## Background
A planetary robotics laboratory is preparing to search for frozen volatiles at the lunar south pole. It needs a ground prototype: a small, wheeled, radio-driven rover that collects soil on an indoor mock lunar surface. It will train drivers and try out the sampling. It is not flight hardware, so ordinary catalogue parts are welcome.

## Goals
- Bring back 1 g of loose soil (1.5 g/cm³), within 0.2 g, from ground at least 60 mm ahead of the wheels. It holds no pebble thicker than 4 mm, and comes out without tools.
- Drive at 0.25 m/s, and climb a 15° slope of loose soil without a rest.
- Turn on the spot and move sideways.
- Keep every wheel on the ground where it rises 100 mm from the rearmost to the foremost wheel on one side and falls 100 mm on the other.
- Roll off a 100 mm ledge undamaged.
- Clear 110 mm under the body.
- Run 1.5 h at an average of 60 W.
- Show the driver, who sits out of sight, the way ahead and the spot being sampled.

## Constraints
- Mass 10 kg, with holds for lifting by hand or strap.
- It travels in a case of 600 x 620 x 480 mm clear inside, wheels straight.
- The supply is a 21.6 V six-cell lithium pack. The laboratory's charger has a 5.5 x 2.1 mm plug.
- Fine, abrasive dust; 5 to 35 °C; no rain.
- A button on the rover, or a lost radio link, must cut power to all drives.
- Three rovers a year.
- The maker is a prototype workshop with machining, sheet metal, welding, printing and electronics assembly, and has suppliers for castings, mouldings, gears, coatings and cut soft materials.

**Design reasoning**

## What the ground asks

I size for 11.4 kg, since my estimate of the finished rover is above the 10 kg asked. That is 112 N.

- **Slope.** 112 N x sin 15° = 29 N, plus rolling drag of 0.15 x 108 N = 16 N, makes 45 N at the tyres.
- **Two wheels carrying all.** 56 N each, with up to 0.7 x 56 = 39 N sideways.
- **Twisted ground.** 100 mm up on one side and 100 mm down on the other.
- **Digging.** I allow 4 N at the cutting lip in loose soil.

## Choosing the layout

| Question | Option | Result |
|---|---|---|
| Staying on the ground | Rigid frame, four wheels | On the twist it stands on three wheels, and the fourth hangs about 200 mm in the air |
| | Six wheels on rockers and bogies | Two more corners add 1.2 kg in bought wheels, motors and steering units alone |
| | **Four wheels on two rockers** | All four stay down |
| Coupling the rockers | Bar across the deck | Five pivots in the dust, on the deck that the sampler needs |
| | **Bevel differential inside** | Three gears in the closed body |
| Turning | Skid steering | Cannot move sideways |
| | **Four steered wheels, ±90°** | Does both |
| Sampling | Fixed auger in front | Its axis, 60 mm ahead of the tyres, makes the rover 590 mm long before it has a frame; the case is 600 |
| | **Folding scoop arm** | Parks upright within the length |

A two-joint arm would reach both ground and box, but each ground height would allow only one digging distance. A third joint frees that choice.

## Rockers and differential

The steering axes stand 380 mm apart along each side. The rockers swing about 18° before they touch rubber buffers, which allows 380 x sin 18° = 117 mm between front and rear wheel. At 20° a lever on the shaft lands on the floor. One wheel's 56 N then acts 206 mm from the pivot and the lever's toe 52 mm from it: 220 N.

Each rocker hangs on a 15 mm stainless tube with a 10 mm bore. At the outer bearing it sees 56 N x 80 mm + 39 N x 154 mm = 10.5 N m, or 40 MPa of bending, and about 50 MPa at the lever's pin hole further in. Its two bearings sit 121 mm apart, one in the sill and one in a support on the floor.

If both front wheels carry everything, each side gear passes 56 N x 190 mm = 10.6 N m. At a mean radius of 15.2 mm that is 0.70 kN on a tooth, about 190 MPa at its root, so I buy case-hardened gears. Both meshes push the pinion the same way, 1.4 kN in all, so its pin is held at both ends, in floor and bridge.

The floor is 6 mm plate, pocketed to a 1.2 mm skin. It stays solid along the shafts and under the supports, where a landing bends it.

## Corners that steer right round

A steered tyre sweeps under the rocker's end and past the body. The rocker's underside therefore rises toward its tips, and the body's four lower corners are cut away to about 208 mm above ground.

Each steering unit's nose carries a 30 x 42 mm bearing in the yoke. Below hangs a forked strut, with a turned housing for the gearmotor, two 12 x 24 mm bearings and a lip seal. A 4 mm pin joins motor shaft, axle and hex; at 3 N m it sees 3 / 0.008 = 375 N in each shear plane at the motor shaft. The wheel is a bought 150 x 70 mm off-road wheel on a 17 mm hex.

## Torque on each axis

- **Wheel:** 45 N x 75 mm / 4 = 0.84 N m on the slope if all four pull alike; 1 N m rated, 3 peak.
- **Steering:** 39 N of scrub at about 35 mm = 1.4 N m; 2.5 rated, 4 peak.
- **Shoulder:** 4 N x 250 mm as the lip leaves the ground, plus about 0.4 N m of arm weight, = 1.4 N m; 2 rated.
- **Elbow:** 4 N x 146 mm at the same moment, plus about 0.16 N m of forearm weight, = 0.74 N m; above the 0.6 rated for the end of each cut, but within the 1 peak.
- **Wrist:** 4 N x 44 mm = 0.18 N m; 0.6 rated.

## From scoop to 1 g

The wheels stand while the wrist swings the lip through an arc of 44 mm radius, about 8 mm deep. This gathers far more than 1 g, so measuring is left to the box. Soil slides down a shaken 45° funnel and over a screen with 3 mm slots. Fines fill a cup 15 mm across and 3.6 mm deep; the rest runs down a closed pipe to the ground, past the electronics. Pulling the drawer strikes the cup level. With up to 0.4 mm of play under the striking edge it holds 0.64 to 0.71 cm³, or 0.95 to 1.06 g. One thumb screw frees the drawer.

## Materials and processes at three a year

No mould or casting pattern pays back at this volume, so shapes come from plate, bar, sheet and printing.

| Pieces | Material | Process and what it asks |
|---|---|---|
| Floor, sills, panels, end walls, supports, bridge, stop levers, handles | Aluminium 6061-T6 | Milled; inside corners of 3.5 or 5.5 mm radius in the pockets |
| Rockers, yokes, struts | Aluminium 6061-T6 | Milled; rockers pocketed from one face |
| Shoulder blocks, arm, scoop, sample box, drawer, camera bracket | Aluminium 6061-T6 | Milled |
| Steering mounts, hub housings, hex hubs, caps, rocker spacers, forearm tie | Aluminium 6061-T6 | Turned, then drilled or milled |
| Axles, rocker shafts, idler pins, cup | Stainless 303 | Turned |
| Pinion pin; bush and mesh shims | Steel C45; phosphor bronze | Turned |
| Deck, rocker and box covers, hopper, battery strap, lead clamps | Aluminium 5052-H32 | Laser cut; the hopper folded |
| Funnel, waste pipe, battery tray | PA12 | Printed; curved and sloping walls cost no tooling |
| Gaskets, battery pad | Foam | Cut from sheet |
| Power board | FR4 | Made as a circuit board |

Bought parts include the actuators, gearmotors, wheels, gears, bearings, battery, computer, camera, switches and fasteners.

## Power, stop and leads

The pack holds 21.6 V x 5 Ah = 108 Wh. Two relays in series feed the drives. The stop button and the computer both break their coils, and the computer does so when the radio link is lost. At rest the relays put a resistor across the drive rail, which brakes the motors.

One four-core lead serves each corner. It runs inside the rocker and crosses to the body in a slack S near the pivot. From the steering unit a sleeved loop, 142 mm free, arches round the rocker's tip to a clip on the strut. Camera and sample shaker, both carried by the deck, are wired through coiled cords, so the deck can stand beside the open body before they are unplugged.

## Building and servicing it

1. Fit supports, shafts, gears, sills and side panels to the floor, then pinion and bridge. A turned shim sets each mesh.
2. Fit battery, boards and rear wall, then the front wall with its finished arm.
3. Build each corner, hang two in a rocker, lay in the leads, close the cover and pin the rocker to its shaft.
4. Close the deck with the sample box on it, then fit drawer and wheels.

A wheel comes off with one cap, and the deck with 24 screws, four of them in the handles.

## Check against the brief

- **1 g sample:** met by volume, 0.95 to 1.06 g at 1.5 g/cm³; filling to be tested.
- **Pebbles:** met, 3 mm slots.
- **Without tools:** met, a knurled thumb screw holds the drawer.
- **60 mm ahead of the wheels:** met, the cut starts about 79 mm ahead on flat ground.
- **0.25 m/s:** not shown for a nearly empty pack. 38 rpm on a 75 mm radius gives 0.30 m/s, but if the 24 V gearmotors reach that only at 24 V, 18 V leaves 0.22 m/s. I need their loaded speed at 18 V, and a faster winding if it falls short.
- **15° slope:** to be tested; 0.84 of 1 N m holds for an even share, but the lower wheels carry more and may pass 1 N m. Their share must be worked out from the final centre of mass, and stronger gearmotors fitted if it does. Grip is open too.
- **Turn on the spot, move sideways:** met, ±90° at all four wheels.
- **Twisted ground:** met, 117 mm.
- **100 mm ledge:** to be tested. I estimate 221 MPa in the floor after a 150 mm fall, against a yield of 240.
- **110 mm under the body:** met, 123 mm at the waste pipe. The hub carriers beside the wheels hang to 45 mm.
- **1.5 h at 60 W:** to be tested; 108 Wh against 90 when new and warm. At 5 °C about a tenth is lost, which leaves 97 Wh; cells of 4.5 Ah would leave 87 Wh and fall short. Six 5 Ah cells, each 21.7 mm across and 70 mm long, lie side by side in the pack's 132 x 76 mm. I ask for 30 A from it, against 19 A with every drive at its peak. The run has to be timed in the cold; a pack too aged to last 1.5 h is replaced.
- **Driver's view:** missed in part; the lens takes in the way ahead and the cut, but the arm hides part of the cut while it digs. A second camera must look in from the arm's other side, clear of the drawer, and needs its own port on the computer and a larger 5 V converter; whether it sees past the wrist's cover has to be tried first.
- **10 kg:** missed, about 11.4 kg, half of it in the body. Its large walls are already milled to skins of 1 to 2 mm, so losing 1.4 kg means a new body: will the laboratory take 11.4 kg, plus what the brakes and the second camera add?
- **Lifting holds:** met, by hand or strap; each handle opens 105 x 36 mm, and four fingers of about 19 mm take up 76 mm. An opening of 66 x 17 mm would be tight: a finger could jam or the rover drop. The parked arm is higher still.
- **Case:** met, 530 x 553 x 427 mm in 600 x 620 x 480.
- **Supply and charger:** met, a six-cell 21.6 V pack and a 5.5 x 2.1 mm socket.
- **Dust, 5 to 35 °C:** seals and gaskets fitted; to be tested.
- **Stop:** missed on a slope. The relays cut the power, which is to be tested, but there are no holding brakes, so after a stop the rover creeps on a slope, perhaps onto a hand or foot. Each gearmotor must get a brake that closes without current and holds the rover at its final mass on a 15° slope; it adds mass, and room for it has to be found.

Weak spots to settle before release:

- The wheel bearings' centres are only 6 mm apart: side load and weight together put (39 N x 75 mm + 56 N x 11 mm) / 6 mm = 590 N on each. A 6901 bears about 1.4 kN at rest; the load of a landing is still to be calculated, and the bearings set further apart if it is too much for them.
- One thin bearing and the steering unit's own output share the wheel's tilting moment, 39 N x 165 mm + 56 N x 18 mm = 7.4 N m. The unit's maker must say what its output can take; if that is too little, the yoke needs a second bearing.
- A steered tyre passes the body by about 2 mm at the worst combined angles, so caked soil will rub. The body's lower corners must be cut back further.
- The wheel lead may bend tighter than the 28 mm radius I want at one end of the steering. Its loop has to be laid out at both ends, and lengthened where it is too tight.

The model below still lacks the wheel brakes and the second camera. I hold back its release until they are in, the weak spots are settled, the sums above hold at the final mass, and the laboratory has accepted that mass or the body is drawn anew and lighter.

design.py (build123d, millimetres) builds the pieces and their assembly, and ends with product, the parts list, where each made piece names the folder of its shop programs. Its other words: bodies: what moves as one, the first standing still; joins: how the copies of a body hold; joints: a tree, each at 0 in the pose drawn; stops: copies that meet at the end of a range; couples: gears, screws, belts and cables; rolls: how it runs on the floor; cables: drawn only; order: each copy with the way it comes from, and how far; show: about six seconds of the product at work; along: threaded on before the wire is fixed; bends: pressed aside as the other moves; digs: goes into the ground; yearly: how many are made in a year; spec: the ratings, loads, sizes and flows of such a product; drives: what moves each axis; tools: tool points with their payload. Part 1 of 4:

FILE: design.py
"""Lunar soil-sampling rover, ground prototype: two rockers on a bevel differential, four steered hub drives and a three-joint scoop arm."""

import math

from build123d import *


# ---- Shop sizes
PITCH = {2: 0.4, 2.5: 0.45, 3: 0.5, 4: 0.7, 6: 1}
CLEARANCE = {2: 2.4, 2.5: 2.9, 3: 3.4, 4: 4.5}
CAP_HEAD = {2: 3.8, 2.5: 4.5, 3: 5.5, 4: 7}
COUNTERBORE = {2.5: 5, 3: 6, 4: 7.5}
SUNK_HEAD = {m: 2.24 * m for m in PITCH}
SMALL_R, LARGE_R = 3.5, 5.5  # inside corners for the 6 and 10 mm cutters
LEAD_IN, REAM_RUN_OUT = 0.4, 0.6
HEAD_SEAT = 3.2  # depth of an M3 counterbore
SLOT_PLAY, SLOT_TRAVEL = 0.02, 0.6  # of two dowels, one enters a reamed hole and the other a slot that points at it

# ---- Bearings: bore, outside, width, outside of the inner ring
PIVOT_BEARING = (15, 28, 7, 19.2)  # 6902-2RS
WHEEL_BEARING = (12, 24, 6, 15.8)  # 6901
STEER_BEARING = (30, 42, 7, 33.6)  # 6806
IDLER_BEARING = (6, 12, 4, 7.8)  # MR126
PIVOT_SEAT, STEER_SEAT, IDLER_SEAT = (sizes[1] - 0.012 for sizes in (PIVOT_BEARING, STEER_BEARING, IDLER_BEARING))  # N7

# ---- Chassis; heights count from the ground
STEER_X, STEER_Y = 190, 222
PIVOT_Z, ROCKER_SWING = 154, 20
HALF_LENGTH, HALF_WIDTH, TUB_HALF_WIDTH = 168, 175, 145
BELLY_Z, STEP_Z, RIM_Z = 125, 160, 288.5
FRONT_T, REAR_T, PANEL_T, GASKET_T, DECK_T = 12, 6, 12, 1, 1.5
GASKET_FREE, DECK_SPACER = 1.5, (3.2, 4.5)  # the foam is squeezed by a third, down to the spacers
NOSE_X = HALF_LENGTH + FRONT_T
PANEL_Y = HALF_WIDTH - PANEL_T
DECK_Z = RIM_Z + GASKET_T + DECK_T
# The body's lower corners are cut away, so that a tyre steered to any angle clears them over the rocker's whole swing
SIDE_ARCH = [(129, STEP_Z), (146, 193), (HALF_LENGTH, 206)]
END_ARCH = [(TUB_HALF_WIDTH, STEP_Z), (157, 191), (HALF_WIDTH, 210)]

# ---- Side panels
GRID_ROWS = (285, 248, 211, 174)
GRID_PITCH, GRID_START, GRID_END, RIB, PANEL_SKIN = 44, 13, 157, 2, 1
GRID_NODES = [GRID_START + i * GRID_PITCH for i in range(4)]
LIP_SCREW_X, LIP_SCREW_Z = (50, 118), 167
WALL_SCREW_Y, WALL_SCREW_Z = 170.5, (217, 249, 280)
DECK_SCREW_Y, END_DECK_SCREW_Y, DECK_THREAD = 169, (40, 88), 6.5
HANDLE_LENGTH, HANDLE_HEIGHT, HANDLE_WIDTH, HANDLE_POST, HANDLE_BAR, HANDLE_SEAT = 123, 40, 12, 9, 4, 17  # four fingers pass under the bar
HANDLE_SCREW_X, MID_SCREW_X = (HANDLE_LENGTH - HANDLE_POST) / 2, 37.5  # a handle stands on two nodes of the panel's ribs, with two deck screws between its posts

# ---- End walls
STAR_Y, STAR_Z, STAR_RIB = (90, 167), (189, 285), 2.4
STAR_HEEL, FOOT_POCKET_Z, ARCH_RIM = [(152, STAR_Z[0]), (159, 199), (STAR_Y[1], 208)], 133, 5  # where the ribs meet the arch
WALL_SKIN, STAR_SKIN = 2, 1.2
CELL_COLUMNS, CELL_ROWS, FOOT_CELL = [(-85, -30), (-27, 27), (30, 85)], [(158, 219), (223, 279)], (-85, 85, 134, 155)
ROOT_COLUMNS = [(-85, -50), (-30, 30), (50, 85)]  # the front wall stays solid between them, behind the shoulder blocks
ARM_LEADS, ARM_LEAD_HOLE = [(-22, 198), (-2, 210)], 6
STOP_AT, SWITCH_AT, JACK_AT, ANTENNA_AT = (-65, 250), (0, 250), (65, 250), (0, 195)

# ---- Sills and floor
SILL_T, SILL_LAP, SILL_LEDGE, SILL_BOSS_X = 3, 13, 2, 19
SILL_Y = TUB_HALF_WIDTH - SILL_T
SILL_DEPTH = PANEL_Y - SILL_Y
GLAND_X, GLAND_Z, GLAND_HOLE, GLAND_LIP = 80, 148, 15, 19  # the hole passes a Micro-Fit plug
FLOOR_Z, FLOOR_T, FLOOR_SKIN, FLOOR_RIB = 126, 6, 1.2, 2
FLOOR_TOP, FLOOR_SCREW_Z = FLOOR_Z + FLOOR_T, FLOOR_Z + FLOOR_T / 2
FLOOR_X, FLOOR_Y = (0, 70, 128, 158), (0, 45, 94, 134)
FLOOR_BAR, SUPPORT_BAR, STOP_PAD = 16, (32, 50), (27, 124)  # the floor stays solid along the shafts, from rib to rib under each bearing support, and under the rocker stops
SILL_SCREW_X, FLOOR_SCREW_Y = FLOOR_X[1::2], 120
SILL_DOWEL, SILL_DOWEL_X = (2, 8), 30

# ---- Differential
MODULE, TEETH, FACE_WIDTH, BACKLASH = 1.5, 24, 8, 0.12
GEAR_FRONT, GEAR_BACK, GEAR_HUB, GEAR_PIN_Y = 13.6, 32, 28, 27
SHAFT_D, SHAFT_BORE, SHAFT_END = 15, 10, 229
SUPPORT_Y, SUPPORT_T, SUPPORT_WIDTH, SUPPORT_SCREW_X = 35, 10, 44, 16
SUPPORT_DOWEL, SUPPORT_DOWEL_X, SUPPORT_DOWEL_DEPTH = (5, 10), 7, 5.5
SHOULDER_BORE = 25
BUSH_BORE, BUSH_FLANGE, BUSH_FLANGE_T = 12, 22, 2
PIN_SEAT, PIN_POST, PIN_COLLAR, PIN_PAD = 10, 14, 17, 16
BRIDGE_Z, BRIDGE_T = PIVOT_Z + GEAR_BACK + BUSH_FLANGE_T, 7
LEVER_Y, LEVER_T, LEVER_HUB, LEVER_REACH, LEVER_TOE, LEVER_ARM = 129, 10, 15, 55, 6, (20, 6)  # beside the sill, which backs the floor; the arm's depth at root and tip
BUFFER_X, BUFFER_D, BUFFER_HEIGHT, BUFFER_STUD = 37, 15, 8, (4, 6)
SPACER_D, FLOAT_SHIM = 19, (15.1, 21, 0.5)  # DIN 988; its thickness is picked at assembly, to leave 0.1 of end float at most

# ---- Rockers
ROCKER_T, ROCKER_SKIN, COVER_T = 24, 2, 1
ROCKER_Y = STEER_Y - ROCKER_T / 2
ROCKER_LOW, ROCKER_WAIST, ROCKER_TOP, TONGUE_Z = 135, 173, 222, 207
ROCKER_KNEE_X, ROCKER_NECK_X, ROCKER_TIP_X = 106, 162, 205
NECK_T = 10
POCKET_END_X = ROCKER_NECK_X - NECK_T
ROCKER_UNDERSIDE = [(ROCKER_KNEE_X, ROCKER_LOW), (ROCKER_NECK_X, 189)]
ROCKER_BACK = [(140, ROCKER_TOP), (93, ROCKER_WAIST)]
# The flanges thicken toward the hub and toward the solid neck, where the corner's moment enters: 100 N sideways at a tyre gives 145 MPa.
ROCKER_POCKET = [(16, 138.5), (90, 137.5), (118, 150), (POCKET_END_X, 185.5), (POCKET_END_X, 218), (141, 218), (94, 170.5), (16, 170.5)]
COVER_SCREWS = [(10.5, 168), (104, 140), (157.5, 217.5)]
GROMMET_AT, LEAD_Z, LEAD_HOLE = (27, PIVOT_Z), 197, 12.5  # the hole through the neck passes a Micro-Fit plug
ROCKER_PIN_Y = ROCKER_Y + 10

# ---- Steering
STEER_D, MOUNT_Z, MOUNT_ROOF = 50, 191, 5
STEER_REAR_D, STEER_OUTPUT_D, STEER_GAP = 45, 22, 0.3
MOUNT_SCREWS, CASE_SCREWS, OUTPUT_CIRCLE = (20, 14), (20, 33), 15
PLUG_D, PLUG_HEAD, PLUG_SEAT, PLUG_Z, PLUG_TURN = 8, (9.6, 12), 6, ROCKER_TOP + 6, 70
YOKE_Z, YOKE_T, YOKE_D, FORK_WIDTH, YOKE_REBATE = 158, 10, 51, 40, 2
YOKE_TOP = YOKE_Z + YOKE_T
STEER_SEAT_Z = YOKE_TOP - STEER_BEARING[2]
FELT, FELT_GROOVE = (44, 48, 1.5), (45, 49, 0.95)  # a greased felt ring, stretched into its groove, drags with less than 0.1 N m

# ---- Wheel; places along the axle count outward from the steering axis
TYRE_D, TYRE_WIDTH, TYRE_S, KNOB_HEIGHT, KNOBS = 150, 70, 18, 4, 32  # a stone has 8 mm under the yoke and 6.5 beside the fork
AXLE_Z = TYRE_D / 2
RIM_D, BEAD_D, RIM_WIDTH, SPOKES = 102, 96, 66, 6
STRUT_S, STRUT_T, STRUT_DISC, STRUT_SKIN, STRUT_ARM = -35, 10, 60, 1.5, 10
STRUT_FACE, STRUT_TOP = STRUT_S + STRUT_T, YOKE_Z + YOKE_REBATE - AXLE_Z
STRUT_SCREW_X = (FORK_WIDTH - STRUT_ARM) / 2
FORK_ROOT = 38.5
CLIP_HEIGHT, CLIP_S, CLIP_TILT, CLIP_LAND = 56, -28.5, 45, 5  # the lead's clip, above the axle; the fork's edge runs straight down to it
CLIP_BORE, CLIP_WIDTH, CLIP_T, CLIP_REACH = 7.6, 8, 0.5, 8.5
MOTOR_PLUG_S, MOTOR_PLUG_TILT = -43, 15
MOTOR_D, MOTOR_LENGTH, MOTOR_S, MOTOR_CIRCLE, MOTOR_SHAFT, MOTOR_END = 42, 32, -1, 36, 8, 24.5
HOUSING_D, HOUSING_FLANGE_T, HOUSING_WALL_T, HOUSING_NOSE, HOUSING_END, HOUSING_CIRCLE, SPIGOT = 46, 6, 4, 29, 16.5, 53, 2
BEARING_S = 1
SEAL = (15, 21, 3)
SLEEVE_S = BEARING_S + 2 * WHEEL_BEARING[2]
HEX_AF, HEX_S, HEX_END = 17, 17, 24  # the 17 mm hex of large hobby rims
DRIVE_PIN, DRIVE_PIN_S = (4, 16), 20  # shut in by the rim
CAP_D, CAP_S, CAP_T = 27, 27, 10
CAP_PIN_HOLES = (20, 2.7, 4)  # pitch, diameter and depth, for a pin spanner
STUD, STUD_PITCH, STUD_RELIEF, AXLE_END, AXLE_BORE_END = 12, 1, 1.6, CAP_S + 6, MOTOR_END + 0.5  # M12 x 1, as on 17 mm hex hubs

# ---- Arm; places across it count toward the rover's right
SHOULDER_AT, LINK, UPPER_LEAN, ELBOW_LEAN = (243, 198), 105, 7, 6
BLOCK_HEIGHT, BLOCK_GAP, BLOCK_T, BLOCK_HEEL_Z, BLOCK_KNEE_X = 36, 8, 42, 160, 222
BLOCK_SCREWS, BLOCK_DOWELS, BLOCK_DOWEL = [(35, 170), (45, 208)], [(44, 170), (36, 208)], (5, 16)
BLOCK_SLOT_DEPTH = BLOCK_DOWEL[1] / 2 + 1
SERVO_D, SERVO_LENGTH, SERVO_HUB_D, SERVO_HUB, SERVO_CIRCLE, SERVO_OUTPUT_CIRCLE = 30, 18, 16, 6, 25, 11
LIFT_LENGTH, LIFT_FLANGE_T, LIFT_HOLES, LIFT_OUTPUT_D, LIFT_CIRCLE = 35, 3, 27, 22, 16
STEM_WIDTH, STEM_T, STEM_HUB, HEAD_D, HEAD_WIDTH, GROOVE, GROOVE_FLOOR = 20, 14, 30, 36, 45, 6.5, 2.3
CLAMP_AT, CLAMP_WIDTH, CLAMP_T, CLAMP_SCREW_X = (36, 58), 8, 2, 6.5  # two flush bars squeeze the elbow's lead from 3 to 2.7 in its groove
PLATE_Z, PLATE_T, PLATE_WAIST, PLATE_WINDOW = 23, 5, 22, 14
ELBOW_FACE = PLATE_Z - SERVO_HUB
WRIST_FACE = PLATE_Z + PLATE_T
TIE_AT, TIE_D = (4, 58), 7
WRIST_COVER_T, TAIL_T, TAIL_R = 20, 14, 10
SCOOP_HALF, SCOOP_SIDE, SCOOP_CHEEK_T, SCOOP_FRONT, SCOOP_BACK = 22, 3, 2, 2, 5
SCOOP_LIP, SCOOP_HEEL, SCOOP_BOTTOM, SCOOP_R = (38, 22), (-23, 16), (-1, -28), 8.5
LIP_FACET, LIP_FACET_ANGLE = 12, 4
SCOOP_SCREWS = [(-6, -31.5), (-13, -9), (-19, 11)]
IDLER_SHANK, IDLER_JOURNAL = (4, 6), 5

# ---- Sample box
BOX_HALF, BOX_X, BOX_TOP, BOX_STEP, BOX_CHIN_Z, BOX_COVER_T = 22, (102, 198), 353, (119, 342), 304, 1.5
BOX_WALL, BOX_FLOOR, BOX_SIDE = 3, 5, 2
INLET_X = (171, 195)
BOX_COVER_SCREWS = [(105.5, 294.5), (123, 347), (186.5, 299.5)]
BOX_SCREWS, BOX_SCREW_ROOM = [(113, -13), (113, 13), (174, 0)], 7
HOPPER_WIDTH, HOPPER_HEIGHT, HOPPER_T, HOPPER_FOOT, HOPPER_FOOT_WIDTH = 42, 30, 2, 14, 30
HOPPER_SIDE = [(0, 0), (23, 0), (23, 8), (8, HOPPER_HEIGHT), (0, HOPPER_HEIGHT)]
HOPPER_X, HOPPER_SCREWS = INLET_X[0] + HOPPER_T, [(-9, -9), (-9, 9)]
DRAWER_X, DRAWER_TOP, DRAWER_T, DRAWER_EAR, THUMB_AT = (144, 180), 315, 6, (131, 2), (137, 309)

# ---- Sample path
# Soil runs down the funnel and over its screen. What passes the screen fills the cup; stones and the rest of the scoop run on, down the waste pipe to the ground.
# Drawing the drawer strikes the cup off level: 0.67 cm3, 1 g of loose soil.
CHUTE_Z, CHUTE_SLOPE, CHUTE_FLAT, CHUTE_RISE = 346.5, 45, 8, 7  # the height of its floor at the front wall
CHEEK_END_X = 160  # the funnel's cheeks end here, 1.8 thick, and the box's own walls take over
SCREEN_SLOT, SCREEN_BAR, SCREEN_DEPTH = 3, 1, 2.5
CUP_X, CUP_D, CUP_BORE, CUP_HEIGHT, CUP_DEPTH = 157, 17, 15, 4.5, 3.6
SLOT_WIDTH, SLOT_HEIGHT, DRAWER_PLAY, TONGUE_END = 22, 6, 0.2, 11
TONGUE_TOP = DECK_Z + SLOT_HEIGHT - DRAWER_PLAY
WASTE_X, WASTE_HALF, WASTE_STEP = (125.5, 163.5), 14, 0.5  # each opening below the funnel is a step wider than the one above
PIPE_WALL, PIPE_FLANGE, PIPE_LEAN, PIPE_END_Z, PIPE_PAD = 1.2, 2.7, 5, BELLY_Z - 2, (113, 21)
SHAKER, SHAKER_X, SHAKER_Z = (7, 25), 115, 309

# ---- Camera
CAMERA, CAMERA_AT, CAMERA_TILT, LENS = (22, 22, 24), (166, 111, 308), 30, (14, 6)
CAMERA_HOLES, BRACKET_T, BRACKET_SCREW_X = 12, 6, (150, 162)
BRACKET_Y = CAMERA_AT[1] - CAMERA[0] / 2 - BRACKET_T / 2
DECK_LEADS, DECK_LEAD_HOLE = [(SHAKER_X, 0), (130, CAMERA_AT[1])], 8

# ---- Electrics
BATTERY, BATTERY_X, TRAY_WALL, STRAP_SCREW_Y = (76, 132, 26), -(FLOOR_X[1] + FLOOR_X[2]) / 2, 3, 73
BATTERY_PLAY, PAD_T, PAD_FREE, PAD_WIDTH = 0.8, 2, 3, 12  # the strap squeezes the foam by a third
VOLTS, STANDOFF, BOARD_T = 21.6, 8, 1.6
BOARD_Z = FLOOR_TOP + STANDOFF
BOARD_TOP = BOARD_Z + BOARD_T
BOARD, BOARD_AT = (104, 96), (112, -70)
BOARD_HOLES = [(x, -y) for x in FLOOR_X[1::2] for y in FLOOR_Y[1:3]]
COMPUTER_HOLES = [(x, y) for x in FLOOR_X[1:3] for y in FLOOR_Y[1:3]]  # Raspberry Pi pattern, 58 x 49
BUS_SOCKETS, ARM_SOCKETS = [(69, y) for y in (-82, -107, -70, -58)], [(69, -35), (69, -27)]
BATTERY_SOCKET, SWITCH_SOCKET, STOP_SOCKET, COMPUTER_SOCKET, CHARGE_SOCKET, SHAKER_SOCKET = (146, -90), (126, -107), (146, -45), (111, -27), (159, -106), (130, -27)
COMPUTER_POLES = 10
XH_PITCH, XH_HEIGHT, MICRO_FIT, XT60, XT60_PINS, PH = 2.5, 10, (9.6, 7.4, 17.6), (15.5, 8, 24), (7.2, 4.5), (5.9, 4.5, 8)
COMB_X, COMB_OFFSET, COMB_Z = 25, 6, [195 + 10 * k for k in range(5)]
TRUNK_D, WHEEL_LEAD_D, SLEEVE_D, POWER_D, LEAD_D, SIGNAL_D = 5, 4, 8, 7, 3, 2.5  # each pair or bundle is one cable
LEAD_GRIP = 0.4  # a strain relief's bore is this much smaller than its lead

UP = (Align.CENTER, Align.CENTER, Align.MIN)
DOWN = (Align.CENTER, Align.CENTER, Align.MAX)
BOTH = (1, -1)


# ---------------------------------------------------------------- Features
def bore(d, depth):
    Cylinder(d / 2, depth, align=DOWN, mode=Mode.SUBTRACT)


def seat(d, depth):
    """A bore with a lead-in."""
    bore(d, depth)
    Cone(d / 2, d / 2 + LEAD_IN, LEAD_IN, align=DOWN, mode=Mode.SUBTRACT)


def tapped(m, depth, run_out=3):
    """A blind thread with the tap drill's run-out, in pitches, under it."""
    bore(m, depth)
    bore(m - PITCH[m], depth + run_out * PITCH[m])


def reamed(d, depth):
    """A blind pin hole with the drill's run-out under it."""
    bore(d, depth)
    bore(d - 0.2, depth + REAM_RUN_OUT)


def countersunk(m, depth):
    bore(CLEARANCE[m], depth)
    Cone(CLEARANCE[m] / 2, SUNK_HEAD[m] / 2, (SUNK_HEAD[m] - CLEARANCE[m]) / 2, align=DOWN, mode=Mode.SUBTRACT)


def counterbored(m, head_depth, depth):
    bore(CLEARANCE[m], depth)
    bore(COUNTERBORE[m], head_depth)


def facing(way, points):
    """Places on a face that looks along way."""
    return [Location(Plane(origin=p, z_dir=way)) for p in points]


def bolt_circle(d, z, at=(0, 0)):
    """Four places on the diagonals of a circle."""
    k = d / 2 * math.sqrt(0.5)
    return [(at[0] + i * k, at[1] + j * k, z) for i in BOTH for j in BOTH]


def bolt_square(sizes, z, at=(0, 0)):
    return [(at[0] + i * sizes[0] / 2, at[1] + j * sizes[1] / 2, z) for i in BOTH for j in BOTH]


def flipped(points):
    return [(-x, y) for x, y in reversed(points)]


def cell(x0, x1, y0, y1):
    return [(x0, y0), (x1, y0), (x1, y1), (x0, y1)]


def outline(points, radius=0, inset=0):
    """A polygon drawn in by inset, with its outer corners rounded."""
    area = sum(a[0] * b[1] - a[1] * b[0] for a, b in zip(points, [*points[1:], points[0]]))
    with BuildSketch(mode=Mode.PRIVATE) as sketch:
        Polygon(*(points if area > 0 else points[::-1]), align=None)
        if radius + inset:
            offset(amount=-radius - inset, kind=Kind.INTERSECTION)
        if radius:
            offset(amount=radius)
    return sketch.sketch


def tangent(point, centre, r, side):
    """Where a line from point touches a circle."""
    dx, dy = point[0] - centre[0], point[1] - centre[1]
    a = math.atan2(dy, dx) + side * math.acos(r / math.hypot(dx, dy))
    return centre[0] + r * math.cos(a), centre[1] + r * math.sin(a)


def belt(a, ra, b, rb):
    """Two circles and the tangents between them."""
    dx, dy = b[0] - a[0], b[1] - a[1]
    turns = [math.atan2(dy, dx) + s * math.acos((ra - rb) / math.hypot(dx, dy)) for s in (-1, 1)]
    p, q, u, v = [(c[0] + r * math.cos(t), c[1] + r * math.sin(t)) for c, r, t in ((a, ra, turns[0]), (b, rb, turns[0]), (b, rb, turns[1]), (a, ra, turns[1]))]
    with BuildSketch(mode=Mode.PRIVATE) as sketch:
        Polygon(p, q, u, v, align=None)
        for centre, r in ((a, ra), (b, rb)):
            with Locations(centre):
                Circle(r)
    return sketch.sketch


def raise_from(z, shapes, height):
    extrude([Pos(0, 0, z) * f for s in shapes for f in s.faces()], amount=abs(height), dir=(0, 0, math.copysign(1, height)))


def pocket(z, shapes, depth):
    """Pockets from the face at z: downward, or upward for a negative depth."""
    extrude([Pos(0, 0, z) * f for s in shapes for f in s.faces()], amount=abs(depth), dir=(0, 0, -math.copysign(1, depth)), mode=Mode.SUBTRACT)


def chamfered(profile):
    """The corners of a turned profile (r, z), with a chamfer where a third size is given."""
    points = []
    for before, here, after in zip([profile[-1], *profile], profile, [*profile[1:], profile[0]]):
        if len(here) == 2:
            points.append(here)
            continue
        for other in (before, after):
            k = here[2] / math.dist(here[:2], other[:2])
            points.append((here[0] + (other[0] - here[0]) * k, here[1] + (other[1] - here[1]) * k))
    return points


def turned(profile):
    revolve(Plane.XZ * outline(chamfered(profile)).face(), Axis.Z)


def dowel_slot(d, at, toward):
    """It holds a dowel across the line to its fellow, and leaves it free along that line."""
    with BuildSketch(mode=Mode.PRIVATE) as sketch, Locations(at):
        SlotCenterToCenter(SLOT_TRAVEL, d + SLOT_PLAY, rotation=math.degrees(math.atan2(toward[1] - at[1], toward[0] - at[0])))
    return sketch.sketch


def round_corners(sketch, points, radius):
    fillet([sketch.vertices().sort_by_distance((*p, 0))[0] for p in points], radius)


# ---------------------------------------------------------------- Body
def side_pockets():
    half = []
    for k, (top, bottom) in enumerate(zip(GRID_ROWS, GRID_ROWS[1:])):
        za, zb = (bottom, top) if k % 2 else (top, bottom)
        a = [(x, za) for x in GRID_NODES]
        b = [(x + GRID_PITCH / 2, zb) for x in GRID_NODES[:-1]]
        arch = [(GRID_END, SIDE_ARCH[2][1] - 4), (GRID_NODES[-1], SIDE_ARCH[1][1] + 2), (GRID_NODES[-1] - 8, SIDE_ARCH[1][1] + 4.5)]
        half += [[(0, za), a[0], b[0], (0, zb)], [a[-1], (GRID_END, za), *(arch if bottom < SIDE_ARCH[1][1] else [(GRID_END, zb), b[-1]])]]
        half += [[a[i], a[i + 1], b[i]] for i in range(3)] + [[b[i], b[i + 1], a[i + 1]] for i in range(2)]
    half += [cell(a + 5, b - 5, STEP_Z + 2, GRID_ROWS[-1] - 1) for a, b in ((SHOULDER_BORE / 2 - 4, LIP_SCREW_X[0]), LIP_SCREW_X)]
    return [outline(p, SMALL_R, RIB / 2) for points in half for p in (points, flipped(points))]


def make_side_panel():
    half = [*SIDE_ARCH, (HALF_LENGTH, RIM_Z)]
    with BuildPart() as panel:
        raise_from(0, [outline([*half, *flipped(half)])], PANEL_T)
        pocket(PANEL_T, side_pockets(), PANEL_T - PANEL_SKIN)
        with Locations((0, PIVOT_Z, PANEL_T)):
            bore(SHOULDER_BORE, PANEL_T)
        with Locations([(s * x, LIP_SCREW_Z, PANEL_T) for s in BOTH for x in LIP_SCREW_X]):
            bore(3, PANEL_T)
        with Locations(facing((0, 1, 0), [(s * x, RIM_Z, DECK_SCREW_Y - PANEL_Y) for s in BOTH for x in GRID_NODES[1:]])):
            tapped(3, DECK_THREAD, 2)
        with Locations(facing((0, 1, 0), [(s * MID_SCREW_X, RIM_Z, DECK_SCREW_Y - PANEL_Y) for s in BOTH])):
            bore(3, 6)
        for s in BOTH:
            with Locations(facing((s, 0, 0), [(s * HALF_LENGTH, z, WALL_SCREW_Y - PANEL_Y) for z in WALL_SCREW_Z])):
                tapped(3, 8)
    return panel.part


def wall_outline():
    half = [(TUB_HALF_WIDTH, BELLY_Z), *END_ARCH, (HALF_WIDTH, RIM_Z)]
    with BuildSketch(mode=Mode.PRIVATE) as sketch:
        Polygon(*half, *flipped(half), align=None)
        round_corners(sketch, [(s * y, z) for s in BOTH for y, z in END_ARCH[:2]], 2 * LARGE_R)
    return sketch.sketch


def star_pockets():
    (y0, y1), (z0, z1) = STAR_Y, STAR_Z
    hub = ((y0 + y1) / 2, (z0 + z1) / 2)
    rim = [(y1, hub[1]), (y1, z1), (y0, z1), (y0, hub[1]), (y0, z0)]
    half = [[a, b, hub] for a, b in zip(rim, rim[1:])] + [[rim[-1], *STAR_HEEL[:2], hub], [*STAR_HEEL[1:], rim[0], hub]]
    half.append([(y0, FOOT_POCKET_Z), (TUB_HALF_WIDTH - ARCH_RIM, FOOT_POCKET_Z), (TUB_HALF_WIDTH - ARCH_RIM, STEP_Z), STAR_HEEL[0], (y0, z0)])
    return [outline(p, SMALL_R, STAR_RIB / 2) for points in half for p in (points, flipped(points))]


WALL_SCREWS = [(s * WALL_SCREW_Y, z) for s in BOTH for z in WALL_SCREW_Z] + [(s * FLOOR_SCREW_Y, FLOOR_SCREW_Z) for s in BOTH]


def end_wall(thickness, lower_columns):
    """What the two end walls share: ribbed outer quarters, and cells behind the plain middle."""
    raise_from(0, [wall_outline()], thickness)
    pocket(thickness, star_pockets(), thickness - STAR_SKIN)
    cells = [FOOT_CELL, *((*column, *row) for columns, row in zip((lower_columns, CELL_COLUMNS), CELL_ROWS) for column in columns)]
    pocket(0, [outline(cell(*c), LARGE_R) for c in cells], WALL_SKIN - thickness)
    with Locations([(y, z, thickness) for y, z in WALL_SCREWS]):
        counterbored(3, HEAD_SEAT, thickness)
    with Locations(facing((0, 1, 0), [(s * y, RIM_Z, thickness / 2) for s in BOTH for y in END_DECK_SCREW_Y])):
        tapped(3, DECK_THREAD)


def block_slots():
    """For the lower dowel of each shoulder block; the upper one, next to the shoulder's axis, locates the block."""
    return [dowel_slot(BLOCK_DOWEL[0], *((s * y, z) for y, z in BLOCK_DOWELS)) for s in BOTH]


def make_front_wall():
    with BuildPart() as wall:
        end_wall(FRONT_T, ROOT_COLUMNS)
        for places, d in ((BLOCK_SCREWS, CLEARANCE[4]), (BLOCK_DOWELS[1:], BLOCK_DOWEL[0])):
            with Locations([(s * y, z, FRONT_T) for s in BOTH for y, z in places]):
                bore(d, FRONT_T)
        pocket(FRONT_T, block_slots(), BLOCK_SLOT_DEPTH)
        with Locations([(y, z, FRONT_T) for y, z in ARM_LEADS]):
            bore(ARM_LEAD_HOLE, FRONT_T)
        with Locations(facing((0, 1, 0), [(BOX_SCREWS[-1][1], RIM_Z, BOX_SCREWS[-1][0] - HALF_LENGTH)])):
            bore(BOX_SCREW_ROOM, 2)
    return wall.part


def make_rear_wall():
    with BuildPart() as wall:
        end_wall(REAR_T, CELL_COLUMNS)
        for at, d in ((STOP_AT, 16.2), (SWITCH_AT, 12.2), (JACK_AT, 8.2), (ANTENNA_AT, 6.2)):
            with Locations((*at, REAR_T)):
                bore(d, REAR_T)
    return wall.part


def arch(rise, beyond=0):
    """The side panel's lower edge at one end, moved into the panel by rise and run on beyond the end wall."""
    a, b, c = (Vector(p) for p in SIDE_ARCH)
    lines = [Axis(p + (q - p).normalized().rotate(Axis.Z, 90) * rise, q - p) for p, q in ((Vector(0, STEP_Z), a), (a, b), (b, c))]
    lines.append(Axis((HALF_LENGTH + beyond, 0), (0, 1)))
    return [(p.X, p.Y) for p in (Vector(u.intersect(v)) for u, v in zip(lines, lines[1:]))]


def sill_slot():
    return dowel_slot(SILL_DOWEL[0], *((s * SILL_DOWEL_X, FLOOR_SCREW_Z) for s in BOTH))


def make_sill():
    def both_ends(rise, z):
        points = [(SILL_BOSS_X, z), (SILL_BOSS_X, STEP_Z + rise), *arch(rise, 20), (HALF_LENGTH + 20, z)]
        return [outline(p, LARGE_R) for p in (points, flipped(points))]

    half = [(HALF_LENGTH, BELLY_Z), *reversed(arch(SILL_LAP))]
    with BuildPart() as sill:
        with BuildSketch() as side:
            Polygon(*half, *flipped(half), align=None)
            round_corners(side, [(s * half[-1][0], half[-1][1]) for s in BOTH], LARGE_R)
        extrude(amount=SILL_DEPTH)
        pocket(SILL_DEPTH, both_ends(0, BELLY_Z - 20), SILL_DEPTH - SILL_T)
        pocket(0, both_ends(SILL_LEDGE, RIM_Z), SILL_T - SILL_DEPTH)
        with Locations((0, PIVOT_Z, SILL_DEPTH)):
            seat(PIVOT_SEAT, PIVOT_BEARING[2])
            bore(SHOULDER_BORE, SILL_DEPTH)
        with Locations([(s * GLAND_X, GLAND_Z, SILL_T) for s in BOTH]):
            bore(GLAND_HOLE, SILL_T)
            bore(GLAND_LIP + 2, SILL_T - COVER_T)  # as thin as the rocker's cover, for the same grommet
        with Locations((-SILL_DOWEL_X, FLOOR_SCREW_Z, SILL_T)):
            bore(SILL_DOWEL[0], SILL_T)
        pocket(SILL_T, [sill_slot()], SILL_T)
        with Locations([(s * x, LIP_SCREW_Z, SILL_DEPTH) for s in BOTH for x in LIP_SCREW_X], [(s * x, FLOOR_SCREW_Z, SILL_T) for s in BOTH for x in SILL_SCREW_X]):
            bore(CLEARANCE[3], SILL_T)
    return sill.part


SUPPORT_SCREWS = bolt_square((2 * SUPPORT_SCREW_X, 2 * SUPPORT_Y + SUPPORT_T), 0)
SUPPORT_DOWELS = bolt_square((2 * SUPPORT_DOWEL_X, 2 * SUPPORT_Y + SUPPORT_T), 0)
BUFFERS = bolt_square((2 * BUFFER_X, 2 * LEVER_Y + LEVER_T), 0)
TRAY_SCREWS = [(-x, s * FLOOR_Y[2]) for x in FLOOR_X[1:3] for s in BOTH]


def waste_way(grow, back=0):
    """The waste way seen from above, grown all round and moved back."""
    return outline(cell(WASTE_X[0] - grow - back, WASTE_X[1] + grow - back, -WASTE_HALF - grow, WASTE_HALF + grow), SMALL_R + grow)


PIPE_BORE = 3 * WASTE_STEP


def make_floor():
    (_, x1, x2, x3), (_, y1, y2, y3), (bar_y0, bar_y1) = FLOOR_X, FLOOR_Y, SUPPORT_BAR
    x0 = (FLOOR_BAR - FLOOR_RIB) / 2
    quarter = [cell(xa, xb, ya, yb) for xa, xb in ((x1, x2), (x2, x3)) for ya, yb in ((y1, y2), (y2, y3))]
    quarter += [cell(x0, x1, bar_y1, y2), [(PIN_PAD, 0), (x1, 0), (x1, bar_y0), (x0, bar_y0), (x0, PIN_PAD - x0)]]
    quarter.append([(x0, y2), (x1, y2), (x1, STOP_PAD[1]), STOP_PAD, (STOP_PAD[0], y3), (x0, y3)])
    rear = [cell(x1, x2, 0, y1), cell(x2, x3, 0, y1)]
    front = [[(x1, 0), (PIPE_PAD[0], 0), PIPE_PAD, (x2, PIPE_PAD[1]), (x2, y1), (x1, y1)], cell(x2, x3, PIPE_PAD[1], y1)]
    with BuildPart() as floor:
        Box(2 * HALF_LENGTH, 2 * SILL_Y, FLOOR_T, align=UP)
        pocket(FLOOR_T, [outline([(i * x, j * y) for x, y in corners], LARGE_R, FLOOR_RIB / 2) for i, own in zip(BOTH, (front, rear)) for corners in quarter + own for j in BOTH], FLOOR_T - FLOOR_SKIN)
        pocket(FLOOR_T, [waste_way(PIPE_BORE + PIPE_WALL + 0.3, PIPE_LEAN)], FLOOR_T)
        with Locations([(x, y, FLOOR_T) for x, y, _ in SUPPORT_DOWELS]):
            bore(SUPPORT_DOWEL[0], FLOOR_T)
        with Locations((0, 0, FLOOR_T)):
            seat(PIN_SEAT, FLOOR_T)
        with Locations([(p[0], p[1], FLOOR_T) for p in BOARD_HOLES + TRAY_SCREWS]):
            bore(3, FLOOR_T)
        with Locations([(x, y, FLOOR_T) for x, y, _ in BUFFERS]):
            bore(BUFFER_STUD[0], FLOOR_T)
        with Locations([(x, y, FLOOR_T) for x, y in COMPUTER_HOLES]):
            bore(2.5, FLOOR_T)
        with Locations(facing((0, 0, -1), SUPPORT_SCREWS)):
            countersunk(4, FLOOR_T)
        for s in BOTH:
            with Locations(facing((0, s, 0), [(i * x, s * SILL_Y, FLOOR_T / 2) for i in BOTH for x in SILL_SCREW_X])):
                tapped(3, 6)
            with Locations(facing((0, s, 0), [(i * SILL_DOWEL_X, s * SILL_Y, FLOOR_T / 2) for i in BOTH])):
                reamed(SILL_DOWEL[0], SILL_DOWEL[1] - SILL_T)
            with Locations(facing((s, 0, 0), [(s * HALF_LENGTH, i * FLOOR_SCREW_Y, FLOOR_T / 2) for i in BOTH])):
                tapped(3, 8)
    return floor.part


DECK_HOLES = (
    [(i * x, j * DECK_SCREW_Y) for j in BOTH for i in BOTH for x in GRID_NODES[1:]]
    + [(x, j * y) for x in (HALF_LENGTH + FRONT_T / 2, -HALF_LENGTH - REAR_T / 2) for j in BOTH for y in END_DECK_SCREW_Y]
    + [(i * MID_SCREW_X, j * DECK_SCREW_Y) for j in BOTH for i in BOTH]
)
HANDLE_SCREWS = [(i * HANDLE_SCREW_X, j * DECK_SCREW_Y) for j in BOTH for i in BOTH]
DECK_SCREWS = [p for p in DECK_HOLES if p not in HANDLE_SCREWS]
BRACKET_SCREWS = [(x, BRACKET_Y) for x in BRACKET_SCREW_X]
DECK = cell(-HALF_LENGTH - REAR_T, NOSE_X, -HALF_WIDTH, HALF_WIDTH)


def make_deck():
    with BuildPart() as deck:
        raise_from(0, [outline(DECK, 1)], DECK_T)
        with Locations([(x, y, DECK_T) for x, y in DECK_HOLES + BOX_SCREWS + BRACKET_SCREWS]):
            bore(CLEARANCE[3], DECK_T)
        with Locations([(x, y, DECK_T) for x, y in DECK_LEADS]):
            bore(DECK_LEAD_HOLE, DECK_T)
        pocket(DECK_T, [waste_way(2 * WASTE_STEP)], DECK_T)
    return deck.part


def make_deck_gasket():
    with BuildPart() as gasket:
        raise_from(0, [outline(DECK, 1)], GASKET_FREE)
        pocket(GASKET_FREE, [outline(DECK, 2, PANEL_T)], GASKET_FREE)
        with Locations([(x, y, GASKET_FREE) for x, y in DECK_HOLES]):
            bore(DECK_SPACER[1], GASKET_FREE)
        with Locations((*BOX_SCREWS[-1], GASKET_FREE)):
            bore(BOX_SCREW_ROOM, GASKET_FREE)
    return gasket.part


def make_handle():
    half = HANDLE_LENGTH / 2
    with BuildPart() as handle:
        with BuildSketch() as side:
            Rectangle(HANDLE_LENGTH, HANDLE_HEIGHT, align=(Align.CENTER, Align.MIN))
            round_corners(side, [(s * half, HANDLE_HEIGHT) for s in BOTH], 1.5)
            add(outline(cell(HANDLE_POST - half, half - HANDLE_POST, -10, HANDLE_HEIGHT - HANDLE_BAR), SMALL_R), mode=Mode.SUBTRACT)
        extrude(amount=HANDLE_WIDTH / 2, both=True)
        with Locations(facing((0, 1, 0), [(s * HANDLE_SCREW_X, HANDLE_HEIGHT, 0) for s in BOTH])):
            counterbored(3, HANDLE_SEAT, HANDLE_HEIGHT)
    return handle.part


# ---------------------------------------------------------------- Differential and rockers
def support_slot():
    foot = Plane((0, FLOOR_TOP - PIVOT_Z, SUPPORT_T / 2), (1, 0, 0), (0, -1, 0))
    return foot * dowel_slot(SUPPORT_DOWEL[0], *((s * SUPPORT_DOWEL_X, 0) for s in BOTH))


def make_bearing_support():
    low, high = FLOOR_TOP - PIVOT_Z, BRIDGE_Z - PIVOT_Z
    with BuildPart() as support:
        raise_from(0, [outline(cell(-SUPPORT_WIDTH / 2, SUPPORT_WIDTH / 2, low, high), 1)], SUPPORT_T)
        with Locations(facing((0, 0, -1), [(0, 0, 0)])):
            seat(PIVOT_SEAT, PIVOT_BEARING[2])
            bore(SHOULDER_BORE, SUPPORT_T)
        for way, y in ((-1, low), (1, high)):
            with Locations(facing((0, way, 0), [(s * SUPPORT_SCREW_X, y, SUPPORT_T / 2) for s in BOTH])):
                tapped(4, 11)
        with Locations(facing((0, -1, 0), [(-SUPPORT_DOWEL_X, low, SUPPORT_T / 2)])):
            reamed(SUPPORT_DOWEL[0], SUPPORT_DOWEL_DEPTH)
        extrude(support_slot(), amount=-SUPPORT_DOWEL_DEPTH, mode=Mode.SUBTRACT)
    return support.part


def make_pinion_bridge():
    reach = SUPPORT_Y + SUPPORT_T
    with BuildPart() as bridge:
        with BuildSketch():
            RectangleRounded(SUPPORT_WIDTH, 2 * reach, 4)
            with Locations([(s * SUPPORT_WIDTH * 0.75, 0) for s in BOTH]):
                RectangleRounded(SUPPORT_WIDTH - 4, 2 * SUPPORT_Y - 4, 10, mode=Mode.SUBTRACT)
        extrude(amount=BRIDGE_T)
        with Locations([(x, y, BRIDGE_T) for x, y, _ in SUPPORT_SCREWS]):
            bore(CLEARANCE[4], BRIDGE_T)
        with Locations(facing((0, 0, -1), [(0, 0, 0)])):
            seat(PIN_SEAT, BRIDGE_T)
    return bridge.part


# The pin stands between floor and bridge, since both meshes push the pinion the same way.
PIN_FOOT, PIN_TOP, PIN_END = FLOOR_TOP - PIVOT_Z, BRIDGE_Z - PIVOT_Z, PIN_SEAT / 2 - 0.015
PINION_PIN = [(0, PIN_FOOT - FLOOR_T), (PIN_END, PIN_FOOT - FLOOR_T, 0.5), (PIN_END, PIN_FOOT), (PIN_POST / 2, PIN_FOOT, 0.3), (PIN_POST / 2, GEAR_FRONT - 2.2),
              (PIN_COLLAR / 2, GEAR_FRONT - 2.2, 0.3), (PIN_COLLAR / 2, GEAR_FRONT - 0.3), (BUSH_BORE / 2 - 0.025, GEAR_FRONT - 0.3), (BUSH_BORE / 2 - 0.025, PIN_TOP - 0.2, 0.3),
              (PIN_END, PIN_TOP - 0.2), (PIN_END, PIN_TOP + BRIDGE_T, 0.5), (0, PIN_TOP + BRIDGE_T)]
PINION_BUSH = [(BUSH_BORE / 2, GEAR_FRONT, LEAD_IN), (SHAFT_D / 2 - 0.02, GEAR_FRONT, 0.5), (SHAFT_D / 2 - 0.02, GEAR_BACK), (BUSH_FLANGE / 2, GEAR_BACK),
               (BUSH_FLANGE / 2, PIN_TOP - 0.05), (BUSH_BORE / 2, PIN_TOP - 0.05)]
ROCKER_SHAFT = [(SHAFT_BORE / 2, GEAR_FRONT), (SHAFT_D / 2, GEAR_FRONT, 0.5), (SHAFT_D / 2, SHAFT_END, 0.5), (SHAFT_BORE / 2, SHAFT_END)]
SPACER_END = ROCKER_Y - FLOAT_SHIM[2]
ROCKER_SPACER = [(SHAFT_D / 2 + 0.1, PANEL_Y), (SPACER_D / 2, PANEL_Y), (SPACER_D / 2, SPACER_END, 0.3), (SHAFT_D / 2 + 0.1, SPACER_END, LEAD_IN)]
SHIM = [(SHAFT_D / 2 + 0.1, GEAR_BACK), (SPACER_D / 2, GEAR_BACK), (SPACER_D / 2, SUPPORT_Y), (SHAFT_D / 2 + 0.1, SUPPORT_Y)]  # turned thicker or thinner to set the mesh
SHAFT_PINS = [(GEAR_PIN_Y, 4), (LEVER_Y + LEVER_T / 2, 4), (ROCKER_PIN_Y, 5)]


def make_pinion_pin():
    with BuildPart() as pin:
        turned(PINION_PIN)
    return pin.part


def make_pinion_bush():
    with BuildPart() as bush:
        turned(PINION_BUSH)
    return bush.part


def make_rocker_shaft():
    with BuildPart() as shaft:
        turned(ROCKER_SHAFT)
        for z, d in SHAFT_PINS:
            with Locations(facing((0, 1, 0), [(0, SHAFT_D, z)])):
                bore(d, 2 * SHAFT_D)
    return shaft.part


def make_rocker_spacer():
    with BuildPart() as spacer:
        turned(ROCKER_SPACER)
    return spacer.part


def make_shim():
    with BuildPart() as shim:
        turned(SHIM)
    return shim.part


def make_stop_lever():
    """At the end of the swing an arm has squeezed its buffer by 1 mm, and its toe lands flat on the floor: 220 N with the rover on two wheels."""
    heel, sole, (root, tip) = LEVER_REACH - LEVER_TOE, FLOOR_TOP - PIVOT_Z, LEVER_ARM
    landed = [(heel, -LEVER_HUB), (heel, sole), (LEVER_REACH, sole), (LEVER_REACH, tip - LEVER_HUB), (0, root - LEVER_HUB), (0, -LEVER_HUB)]
    arm = [tuple(Vector(p).rotate(Axis.Z, ROCKER_SWING))[:2] for p in landed]
    with BuildPart() as lever:
        with BuildSketch() as side:
            Circle(LEVER_HUB)
            add([outline(arm), outline(flipped(arm))])
            round_corners(side, [(s * x, y) for s in BOTH for x, y in (arm[0], arm[3], (LEVER_HUB, LEVER_HUB / 3))], SMALL_R)
        extrude(amount=LEVER_T)
        with Locations((0, 0, LEVER_T)):
            seat(SHAFT_D, LEVER_T)
        with Locations(facing((0, 1, 0), [(0, LEVER_HUB, LEVER_T / 2)])):
            bore(4, 2 * LEVER_HUB)
    return lever.part


def rocker_outline(end):
    half = [*ROCKER_UNDERSIDE, *end, *ROCKER_BACK]
    with BuildSketch(mode=Mode.PRIVATE) as sketch:
        Polygon(*half, *flipped(half), align=None)
        for s in BOTH:
            round_corners(sketch, [(s * x, z) for x, z in (ROCKER_UNDERSIDE[0], *ROCKER_BACK)], 8)
    return sketch.sketch


def make_rocker():
    tongue = [(ROCKER_NECK_X, TONGUE_Z), (ROCKER_TIP_X, TONGUE_Z), (ROCKER_TIP_X, ROCKER_TOP)]
    with BuildPart() as rocker:
        with BuildSketch() as side:
            add(rocker_outline(tongue))
            round_corners(side, [(s * ROCKER_NECK_X, TONGUE_Z) for s in BOTH], SMALL_R)
        extrude(amount=ROCKER_T)
        pocket(0, [outline(p, LARGE_R) for p in (ROCKER_POCKET, flipped(ROCKER_POCKET))], ROCKER_SKIN - ROCKER_T)
        with Locations(facing((0, 0, -1), [(0, PIVOT_Z, 0)])):
            seat(SHAFT_D, SHAFT_END - ROCKER_Y + 1)
        with Locations(facing((0, -1, 0), [(0, ROCKER_LOW, ROCKER_PIN_Y - ROCKER_Y)])):
            bore(5, ROCKER_WAIST - ROCKER_LOW)
        with Locations(facing((0, 0, -1), [(s * x, z, 0) for s in BOTH for x, z in COVER_SCREWS])):
            tapped(2.5, 6)
        for s in BOTH:
            with Locations(facing((0, -1, 0), [(x, TONGUE_Z, z) for x, z, _ in bolt_square(MOUNT_SCREWS, 0, (s * STEER_X, ROCKER_T / 2))])):
                tapped(4, 8)
            with Locations(facing((0, 1, 0), [(s * STEER_X, ROCKER_TOP, ROCKER_T / 2)])):
                bore(PLUG_D + 0.5, ROCKER_TOP - TONGUE_Z)
            with Locations(facing((s, 0, 0), [(s * ROCKER_NECK_X, LEAD_Z, ROCKER_T / 2)])):
                bore(LEAD_HOLE, NECK_T + 1)
    return rocker.part


def make_rocker_cover():
    with BuildPart() as cover:
        raise_from(0, [rocker_outline([(ROCKER_NECK_X, ROCKER_TOP)])], COVER_T)
        with Locations((0, PIVOT_Z, COVER_T)):
            bore(FLOAT_SHIM[1] + 1, COVER_T)
        with Locations([(s * GROMMET_AT[0], GROMMET_AT[1], COVER_T) for s in BOTH]):
            bore(GLAND_HOLE, COVER_T)
        with Locations([(s * x, z, COVER_T) for s in BOTH for x, z in COVER_SCREWS]):
            bore(CLEARANCE[2.5], COVER_T)
    return cover.part


# ---------------------------------------------------------------- Steering and hub drive
ROOF_Z = TONGUE_Z - MOUNT_ROOF
STEERING_MOUNT = [(STEER_REAR_D / 2 + 0.05, MOUNT_Z, LEAD_IN), (STEER_D / 2, MOUNT_Z, 0.3), (STEER_D / 2, TONGUE_Z, 0.5), (PLUG_D / 2 + 0.25, TONGUE_Z),
                  (PLUG_D / 2 + 0.25, ROOF_Z), (STEER_REAR_D / 2 + 0.05, ROOF_Z)]
MOUNT_NOTCH = cell(-STEER_D / 2 - 2, -STEER_REAR_D / 2 + 2, -4, 4)


def make_steering_mount():
    with BuildPart() as mount:
        turned(STEERING_MOUNT)
        pocket(MOUNT_Z, [outline(MOUNT_NOTCH)], MOUNT_Z - LEAD_Z - 4)
        with Locations(facing((0, 0, -1), bolt_square(MOUNT_SCREWS, ROOF_Z))):
            countersunk(4, MOUNT_ROOF)
        with Locations(bolt_square(CASE_SCREWS, TONGUE_Z)):
            countersunk(3, MOUNT_ROOF)
    return mount.part


STRUT_SCREWS = [(s * STRUT_SCREW_X, STRUT_S + STRUT_T / 2) for s in BOTH]
YOKE_HEAD_SEAT = 4.2

def make_yoke():
    with BuildPart() as yoke:
        with BuildSketch() as plan:
            Circle(YOKE_D / 2)
            Rectangle(FORK_WIDTH, -STRUT_S, align=(Align.CENTER, Align.MAX))
            round_corners(plan, [(s * FORK_WIDTH / 2, STRUT_S / 2) for s in BOTH], LARGE_R)
        extrude(amount=YOKE_T)
        pocket(0, [outline(cell(-STEER_D, STEER_D, STRUT_S - 1, STRUT_FACE))], -YOKE_REBATE)
        with Locations((0, 0, YOKE_T)):
            seat(STEER_SEAT, STEER_BEARING[2])
        for z, inner, outer, depth in ((YOKE_T, *FELT_GROOVE), (STEER_SEAT_Z - YOKE_Z, STEER_OUTPUT_D + 2, STEER_BEARING[3] + 4, 0.4)):
            with BuildSketch(Plane.XY.offset(z)):
                Circle(outer / 2)
                Circle(inner / 2, mode=Mode.SUBTRACT)
            extrude(amount=-depth, mode=Mode.SUBTRACT)
        with Locations(facing((0, 0, -1), bolt_circle(OUTPUT_CIRCLE, 0))):
            countersunk(3, YOKE_T)
        with Locations([(x, y, YOKE_T) for x, y in STRUT_SCREWS]):
            counterbored(4, YOKE_HEAD_SEAT, YOKE_T)
    return yoke.part


def make_strut():
    outer, inner, bend = FORK_WIDTH / 2, FORK_WIDTH / 2 - STRUT_ARM, STRUT_TOP - 13
    neck = (13, math.sqrt((STRUT_DISC / 2) ** 2 - 13 ** 2))
    half = [(neck[0], 0), neck, (outer, CLIP_HEIGHT - CLIP_LAND), (outer, STRUT_TOP), (inner, STRUT_TOP), (inner, bend), (LARGE_R, FORK_ROOT)]
    with BuildPart() as strut:
        with BuildSketch() as side:
            Circle(STRUT_DISC / 2)
            Polygon(*half, *flipped(half), align=None)
            with Locations((0, FORK_ROOT)):
                Circle(LARGE_R, mode=Mode.SUBTRACT)
            round_corners(side, [(s * neck[0], neck[1]) for s in BOTH], LARGE_R)
        extrude(amount=STRUT_T)
        with Locations((0, 0, STRUT_T)):
            seat(HOUSING_D, STRUT_T - STRUT_SKIN)
        pocket(STRUT_T, [outline(cell(-LARGE_R, LARGE_R, 0, FORK_ROOT))], STRUT_T - STRUT_SKIN)  # the way for the motor's lead
        with Locations(bolt_circle(HOUSING_CIRCLE, STRUT_T)):
            bore(3, STRUT_T)
        with Locations(facing((0, 1, 0), [(s * STRUT_SCREW_X, STRUT_TOP, STRUT_T / 2) for s in BOTH])):
            tapped(4, 10)
        for s in BOTH:  # the clip goes on either edge, so that one strut serves all four corners
            with Locations(facing((s, 0, 0), [(s * outer, CLIP_HEIGHT, CLIP_S - STRUT_S)])):
                tapped(3, 6)
    return strut.part


FLANGE_S, WALL_S = STRUT_FACE + HOUSING_FLANGE_T, MOTOR_S + HOUSING_WALL_T
HUB_HOUSING = [(MOTOR_D / 2 + 0.2, STRUT_FACE - SPIGOT, 0.3), (HOUSING_D / 2 - 0.02, STRUT_FACE - SPIGOT, 0.3), (HOUSING_D / 2 - 0.02, STRUT_FACE), (STRUT_DISC / 2, STRUT_FACE, 0.3),
               (STRUT_DISC / 2, FLANGE_S, 0.3), (HOUSING_D / 2, FLANGE_S), (HOUSING_D / 2, WALL_S, 0.5), (HOUSING_NOSE / 2, WALL_S), (HOUSING_NOSE / 2, HOUSING_END, 0.5),
               (SEAL[1] / 2, HOUSING_END, LEAD_IN), (SEAL[1] / 2, SLEEVE_S), (WHEEL_BEARING[1] / 2, SLEEVE_S), (WHEEL_BEARING[1] / 2, MOTOR_S, LEAD_IN), (MOTOR_D / 2 + 0.2, MOTOR_S)]
AXLE_R = WHEEL_BEARING[0] / 2
AXLE = [(MOTOR_SHAFT / 2, BEARING_S - 1.5, 0.3), (7.5, BEARING_S - 1.5, 0.3), (7.5, BEARING_S), (AXLE_R + 0.005, BEARING_S), (AXLE_R + 0.005, SLEEVE_S),
        (AXLE_R, SLEEVE_S + 1), (AXLE_R, CAP_S - STUD_RELIEF), (STUD / 2 - 0.7, CAP_S - STUD_RELIEF), (STUD / 2 - 0.7, CAP_S), (STUD / 2, CAP_S), (STUD / 2, AXLE_END, 0.7),
        (0, AXLE_END), (0, AXLE_BORE_END + REAM_RUN_OUT), (MOTOR_SHAFT / 2 - 0.1, AXLE_BORE_END + REAM_RUN_OUT), (MOTOR_SHAFT / 2 - 0.1, AXLE_BORE_END), (MOTOR_SHAFT / 2, AXLE_BORE_END)]
HEX_CORNER = HEX_AF / math.sqrt(3)
HEX_HUB = [(AXLE_R + 0.025, SLEEVE_S, 0.3), (SEAL[0] / 2, SLEEVE_S, 0.3), (SEAL[0] / 2, HEX_S), (HEX_CORNER, HEX_S), (HEX_CORNER, HEX_END), (AXLE_R + 0.025, HEX_END)]
HEX_PIN_HOLE = DRIVE_PIN[0] + 0.1  # drilled, and plugged for the anodising; the coiled pin grips in axle and shaft
CAP_THREAD = 7.5
HUB_CAP = [(STUD / 2, CAP_S), (CAP_D / 2, CAP_S, 0.5), (CAP_D / 2, CAP_S + CAP_T, 0.5), (0, CAP_S + CAP_T), (0, CAP_S + CAP_THREAD + 1.5),
           (STUD / 2 - 0.5, CAP_S + CAP_THREAD + 1.5), (STUD / 2 - 0.5, CAP_S + CAP_THREAD), (STUD / 2, CAP_S + CAP_THREAD)]


def make_hub_housing():
    with BuildPart() as housing:
        turned(HUB_HOUSING)
        with Locations(bolt_circle(HOUSING_CIRCLE, FLANGE_S)):
            bore(CLEARANCE[3], HOUSING_FLANGE_T)
        with Locations(bolt_circle(MOTOR_CIRCLE, WALL_S)):
            bore(CLEARANCE[3], HOUSING_WALL_T)
    return housing.part


def make_axle():
    with BuildPart() as axle:
        turned(AXLE)
        with Locations(facing((0, 1, 0), [(0, AXLE_R, DRIVE_PIN_S)])):
            bore(DRIVE_PIN[0], 2 * AXLE_R)
    return axle.part


def make_hex_hub():
    with BuildPart() as hub:
        turned(HEX_HUB)
        with BuildSketch(Plane.XY.offset(SLEEVE_S)):
            RegularPolygon(HEX_CORNER - 0.01, 6)
        extrude(amount=HEX_END - SLEEVE_S, mode=Mode.INTERSECT)
        with Locations(facing((0, 1, 0), [(0, HEX_AF / 2, DRIVE_PIN_S)])):
            bore(HEX_PIN_HOLE, HEX_AF)
    return hub.part


def make_hub_cap():
    with BuildPart() as cap:
        turned(HUB_CAP)
        with Locations([(s * CAP_PIN_HOLES[0] / 2, 0, CAP_S + CAP_T) for s in BOTH]):
            bore(*CAP_PIN_HOLES[1:])
    return cap.part


# ---------------------------------------------------------------- Arm
BLOCK_TIP_X = SHOULDER_AT[0] + BLOCK_HEIGHT / 2
BLOCK_LOW, BLOCK_TOP = SHOULDER_AT[1] - BLOCK_HEIGHT / 2, SHOULDER_AT[1] + BLOCK_HEIGHT / 2
BLOCK_POCKET = [(NOSE_X + 13, BLOCK_HEEL_Z + 9), (BLOCK_KNEE_X, BLOCK_LOW + 2.5), (BLOCK_KNEE_X, BLOCK_TOP - 2), (NOSE_X + 13, BLOCK_TOP - 2)]


def shoulder_block(way):
    """A block whose inner face lies at z = 0 and which reaches along way."""
    side = [(NOSE_X, BLOCK_HEEL_Z), (BLOCK_KNEE_X, BLOCK_LOW), (BLOCK_TIP_X, BLOCK_LOW), (BLOCK_TIP_X, BLOCK_TOP), (NOSE_X, BLOCK_TOP)]
    with BuildSketch(mode=Mode.PRIVATE) as sketch:
        Polygon(*side, align=None)
        round_corners(sketch, [side[1]], 12)
    raise_from(0, [sketch.sketch], way * BLOCK_T)
    pocket(0, [outline(BLOCK_POCKET, LARGE_R + 1)], way * (2 - BLOCK_T))
    with Locations(facing((-1, 0, 0), [(NOSE_X, z, way * (y - BLOCK_GAP)) for y, z in BLOCK_SCREWS])):
        tapped(4, 9)
    with Locations(facing((-1, 0, 0), [(NOSE_X, z, way * (y - BLOCK_GAP)) for y, z in BLOCK_DOWELS])):
        reamed(BLOCK_DOWEL[0], BLOCK_DOWEL[1] / 2)
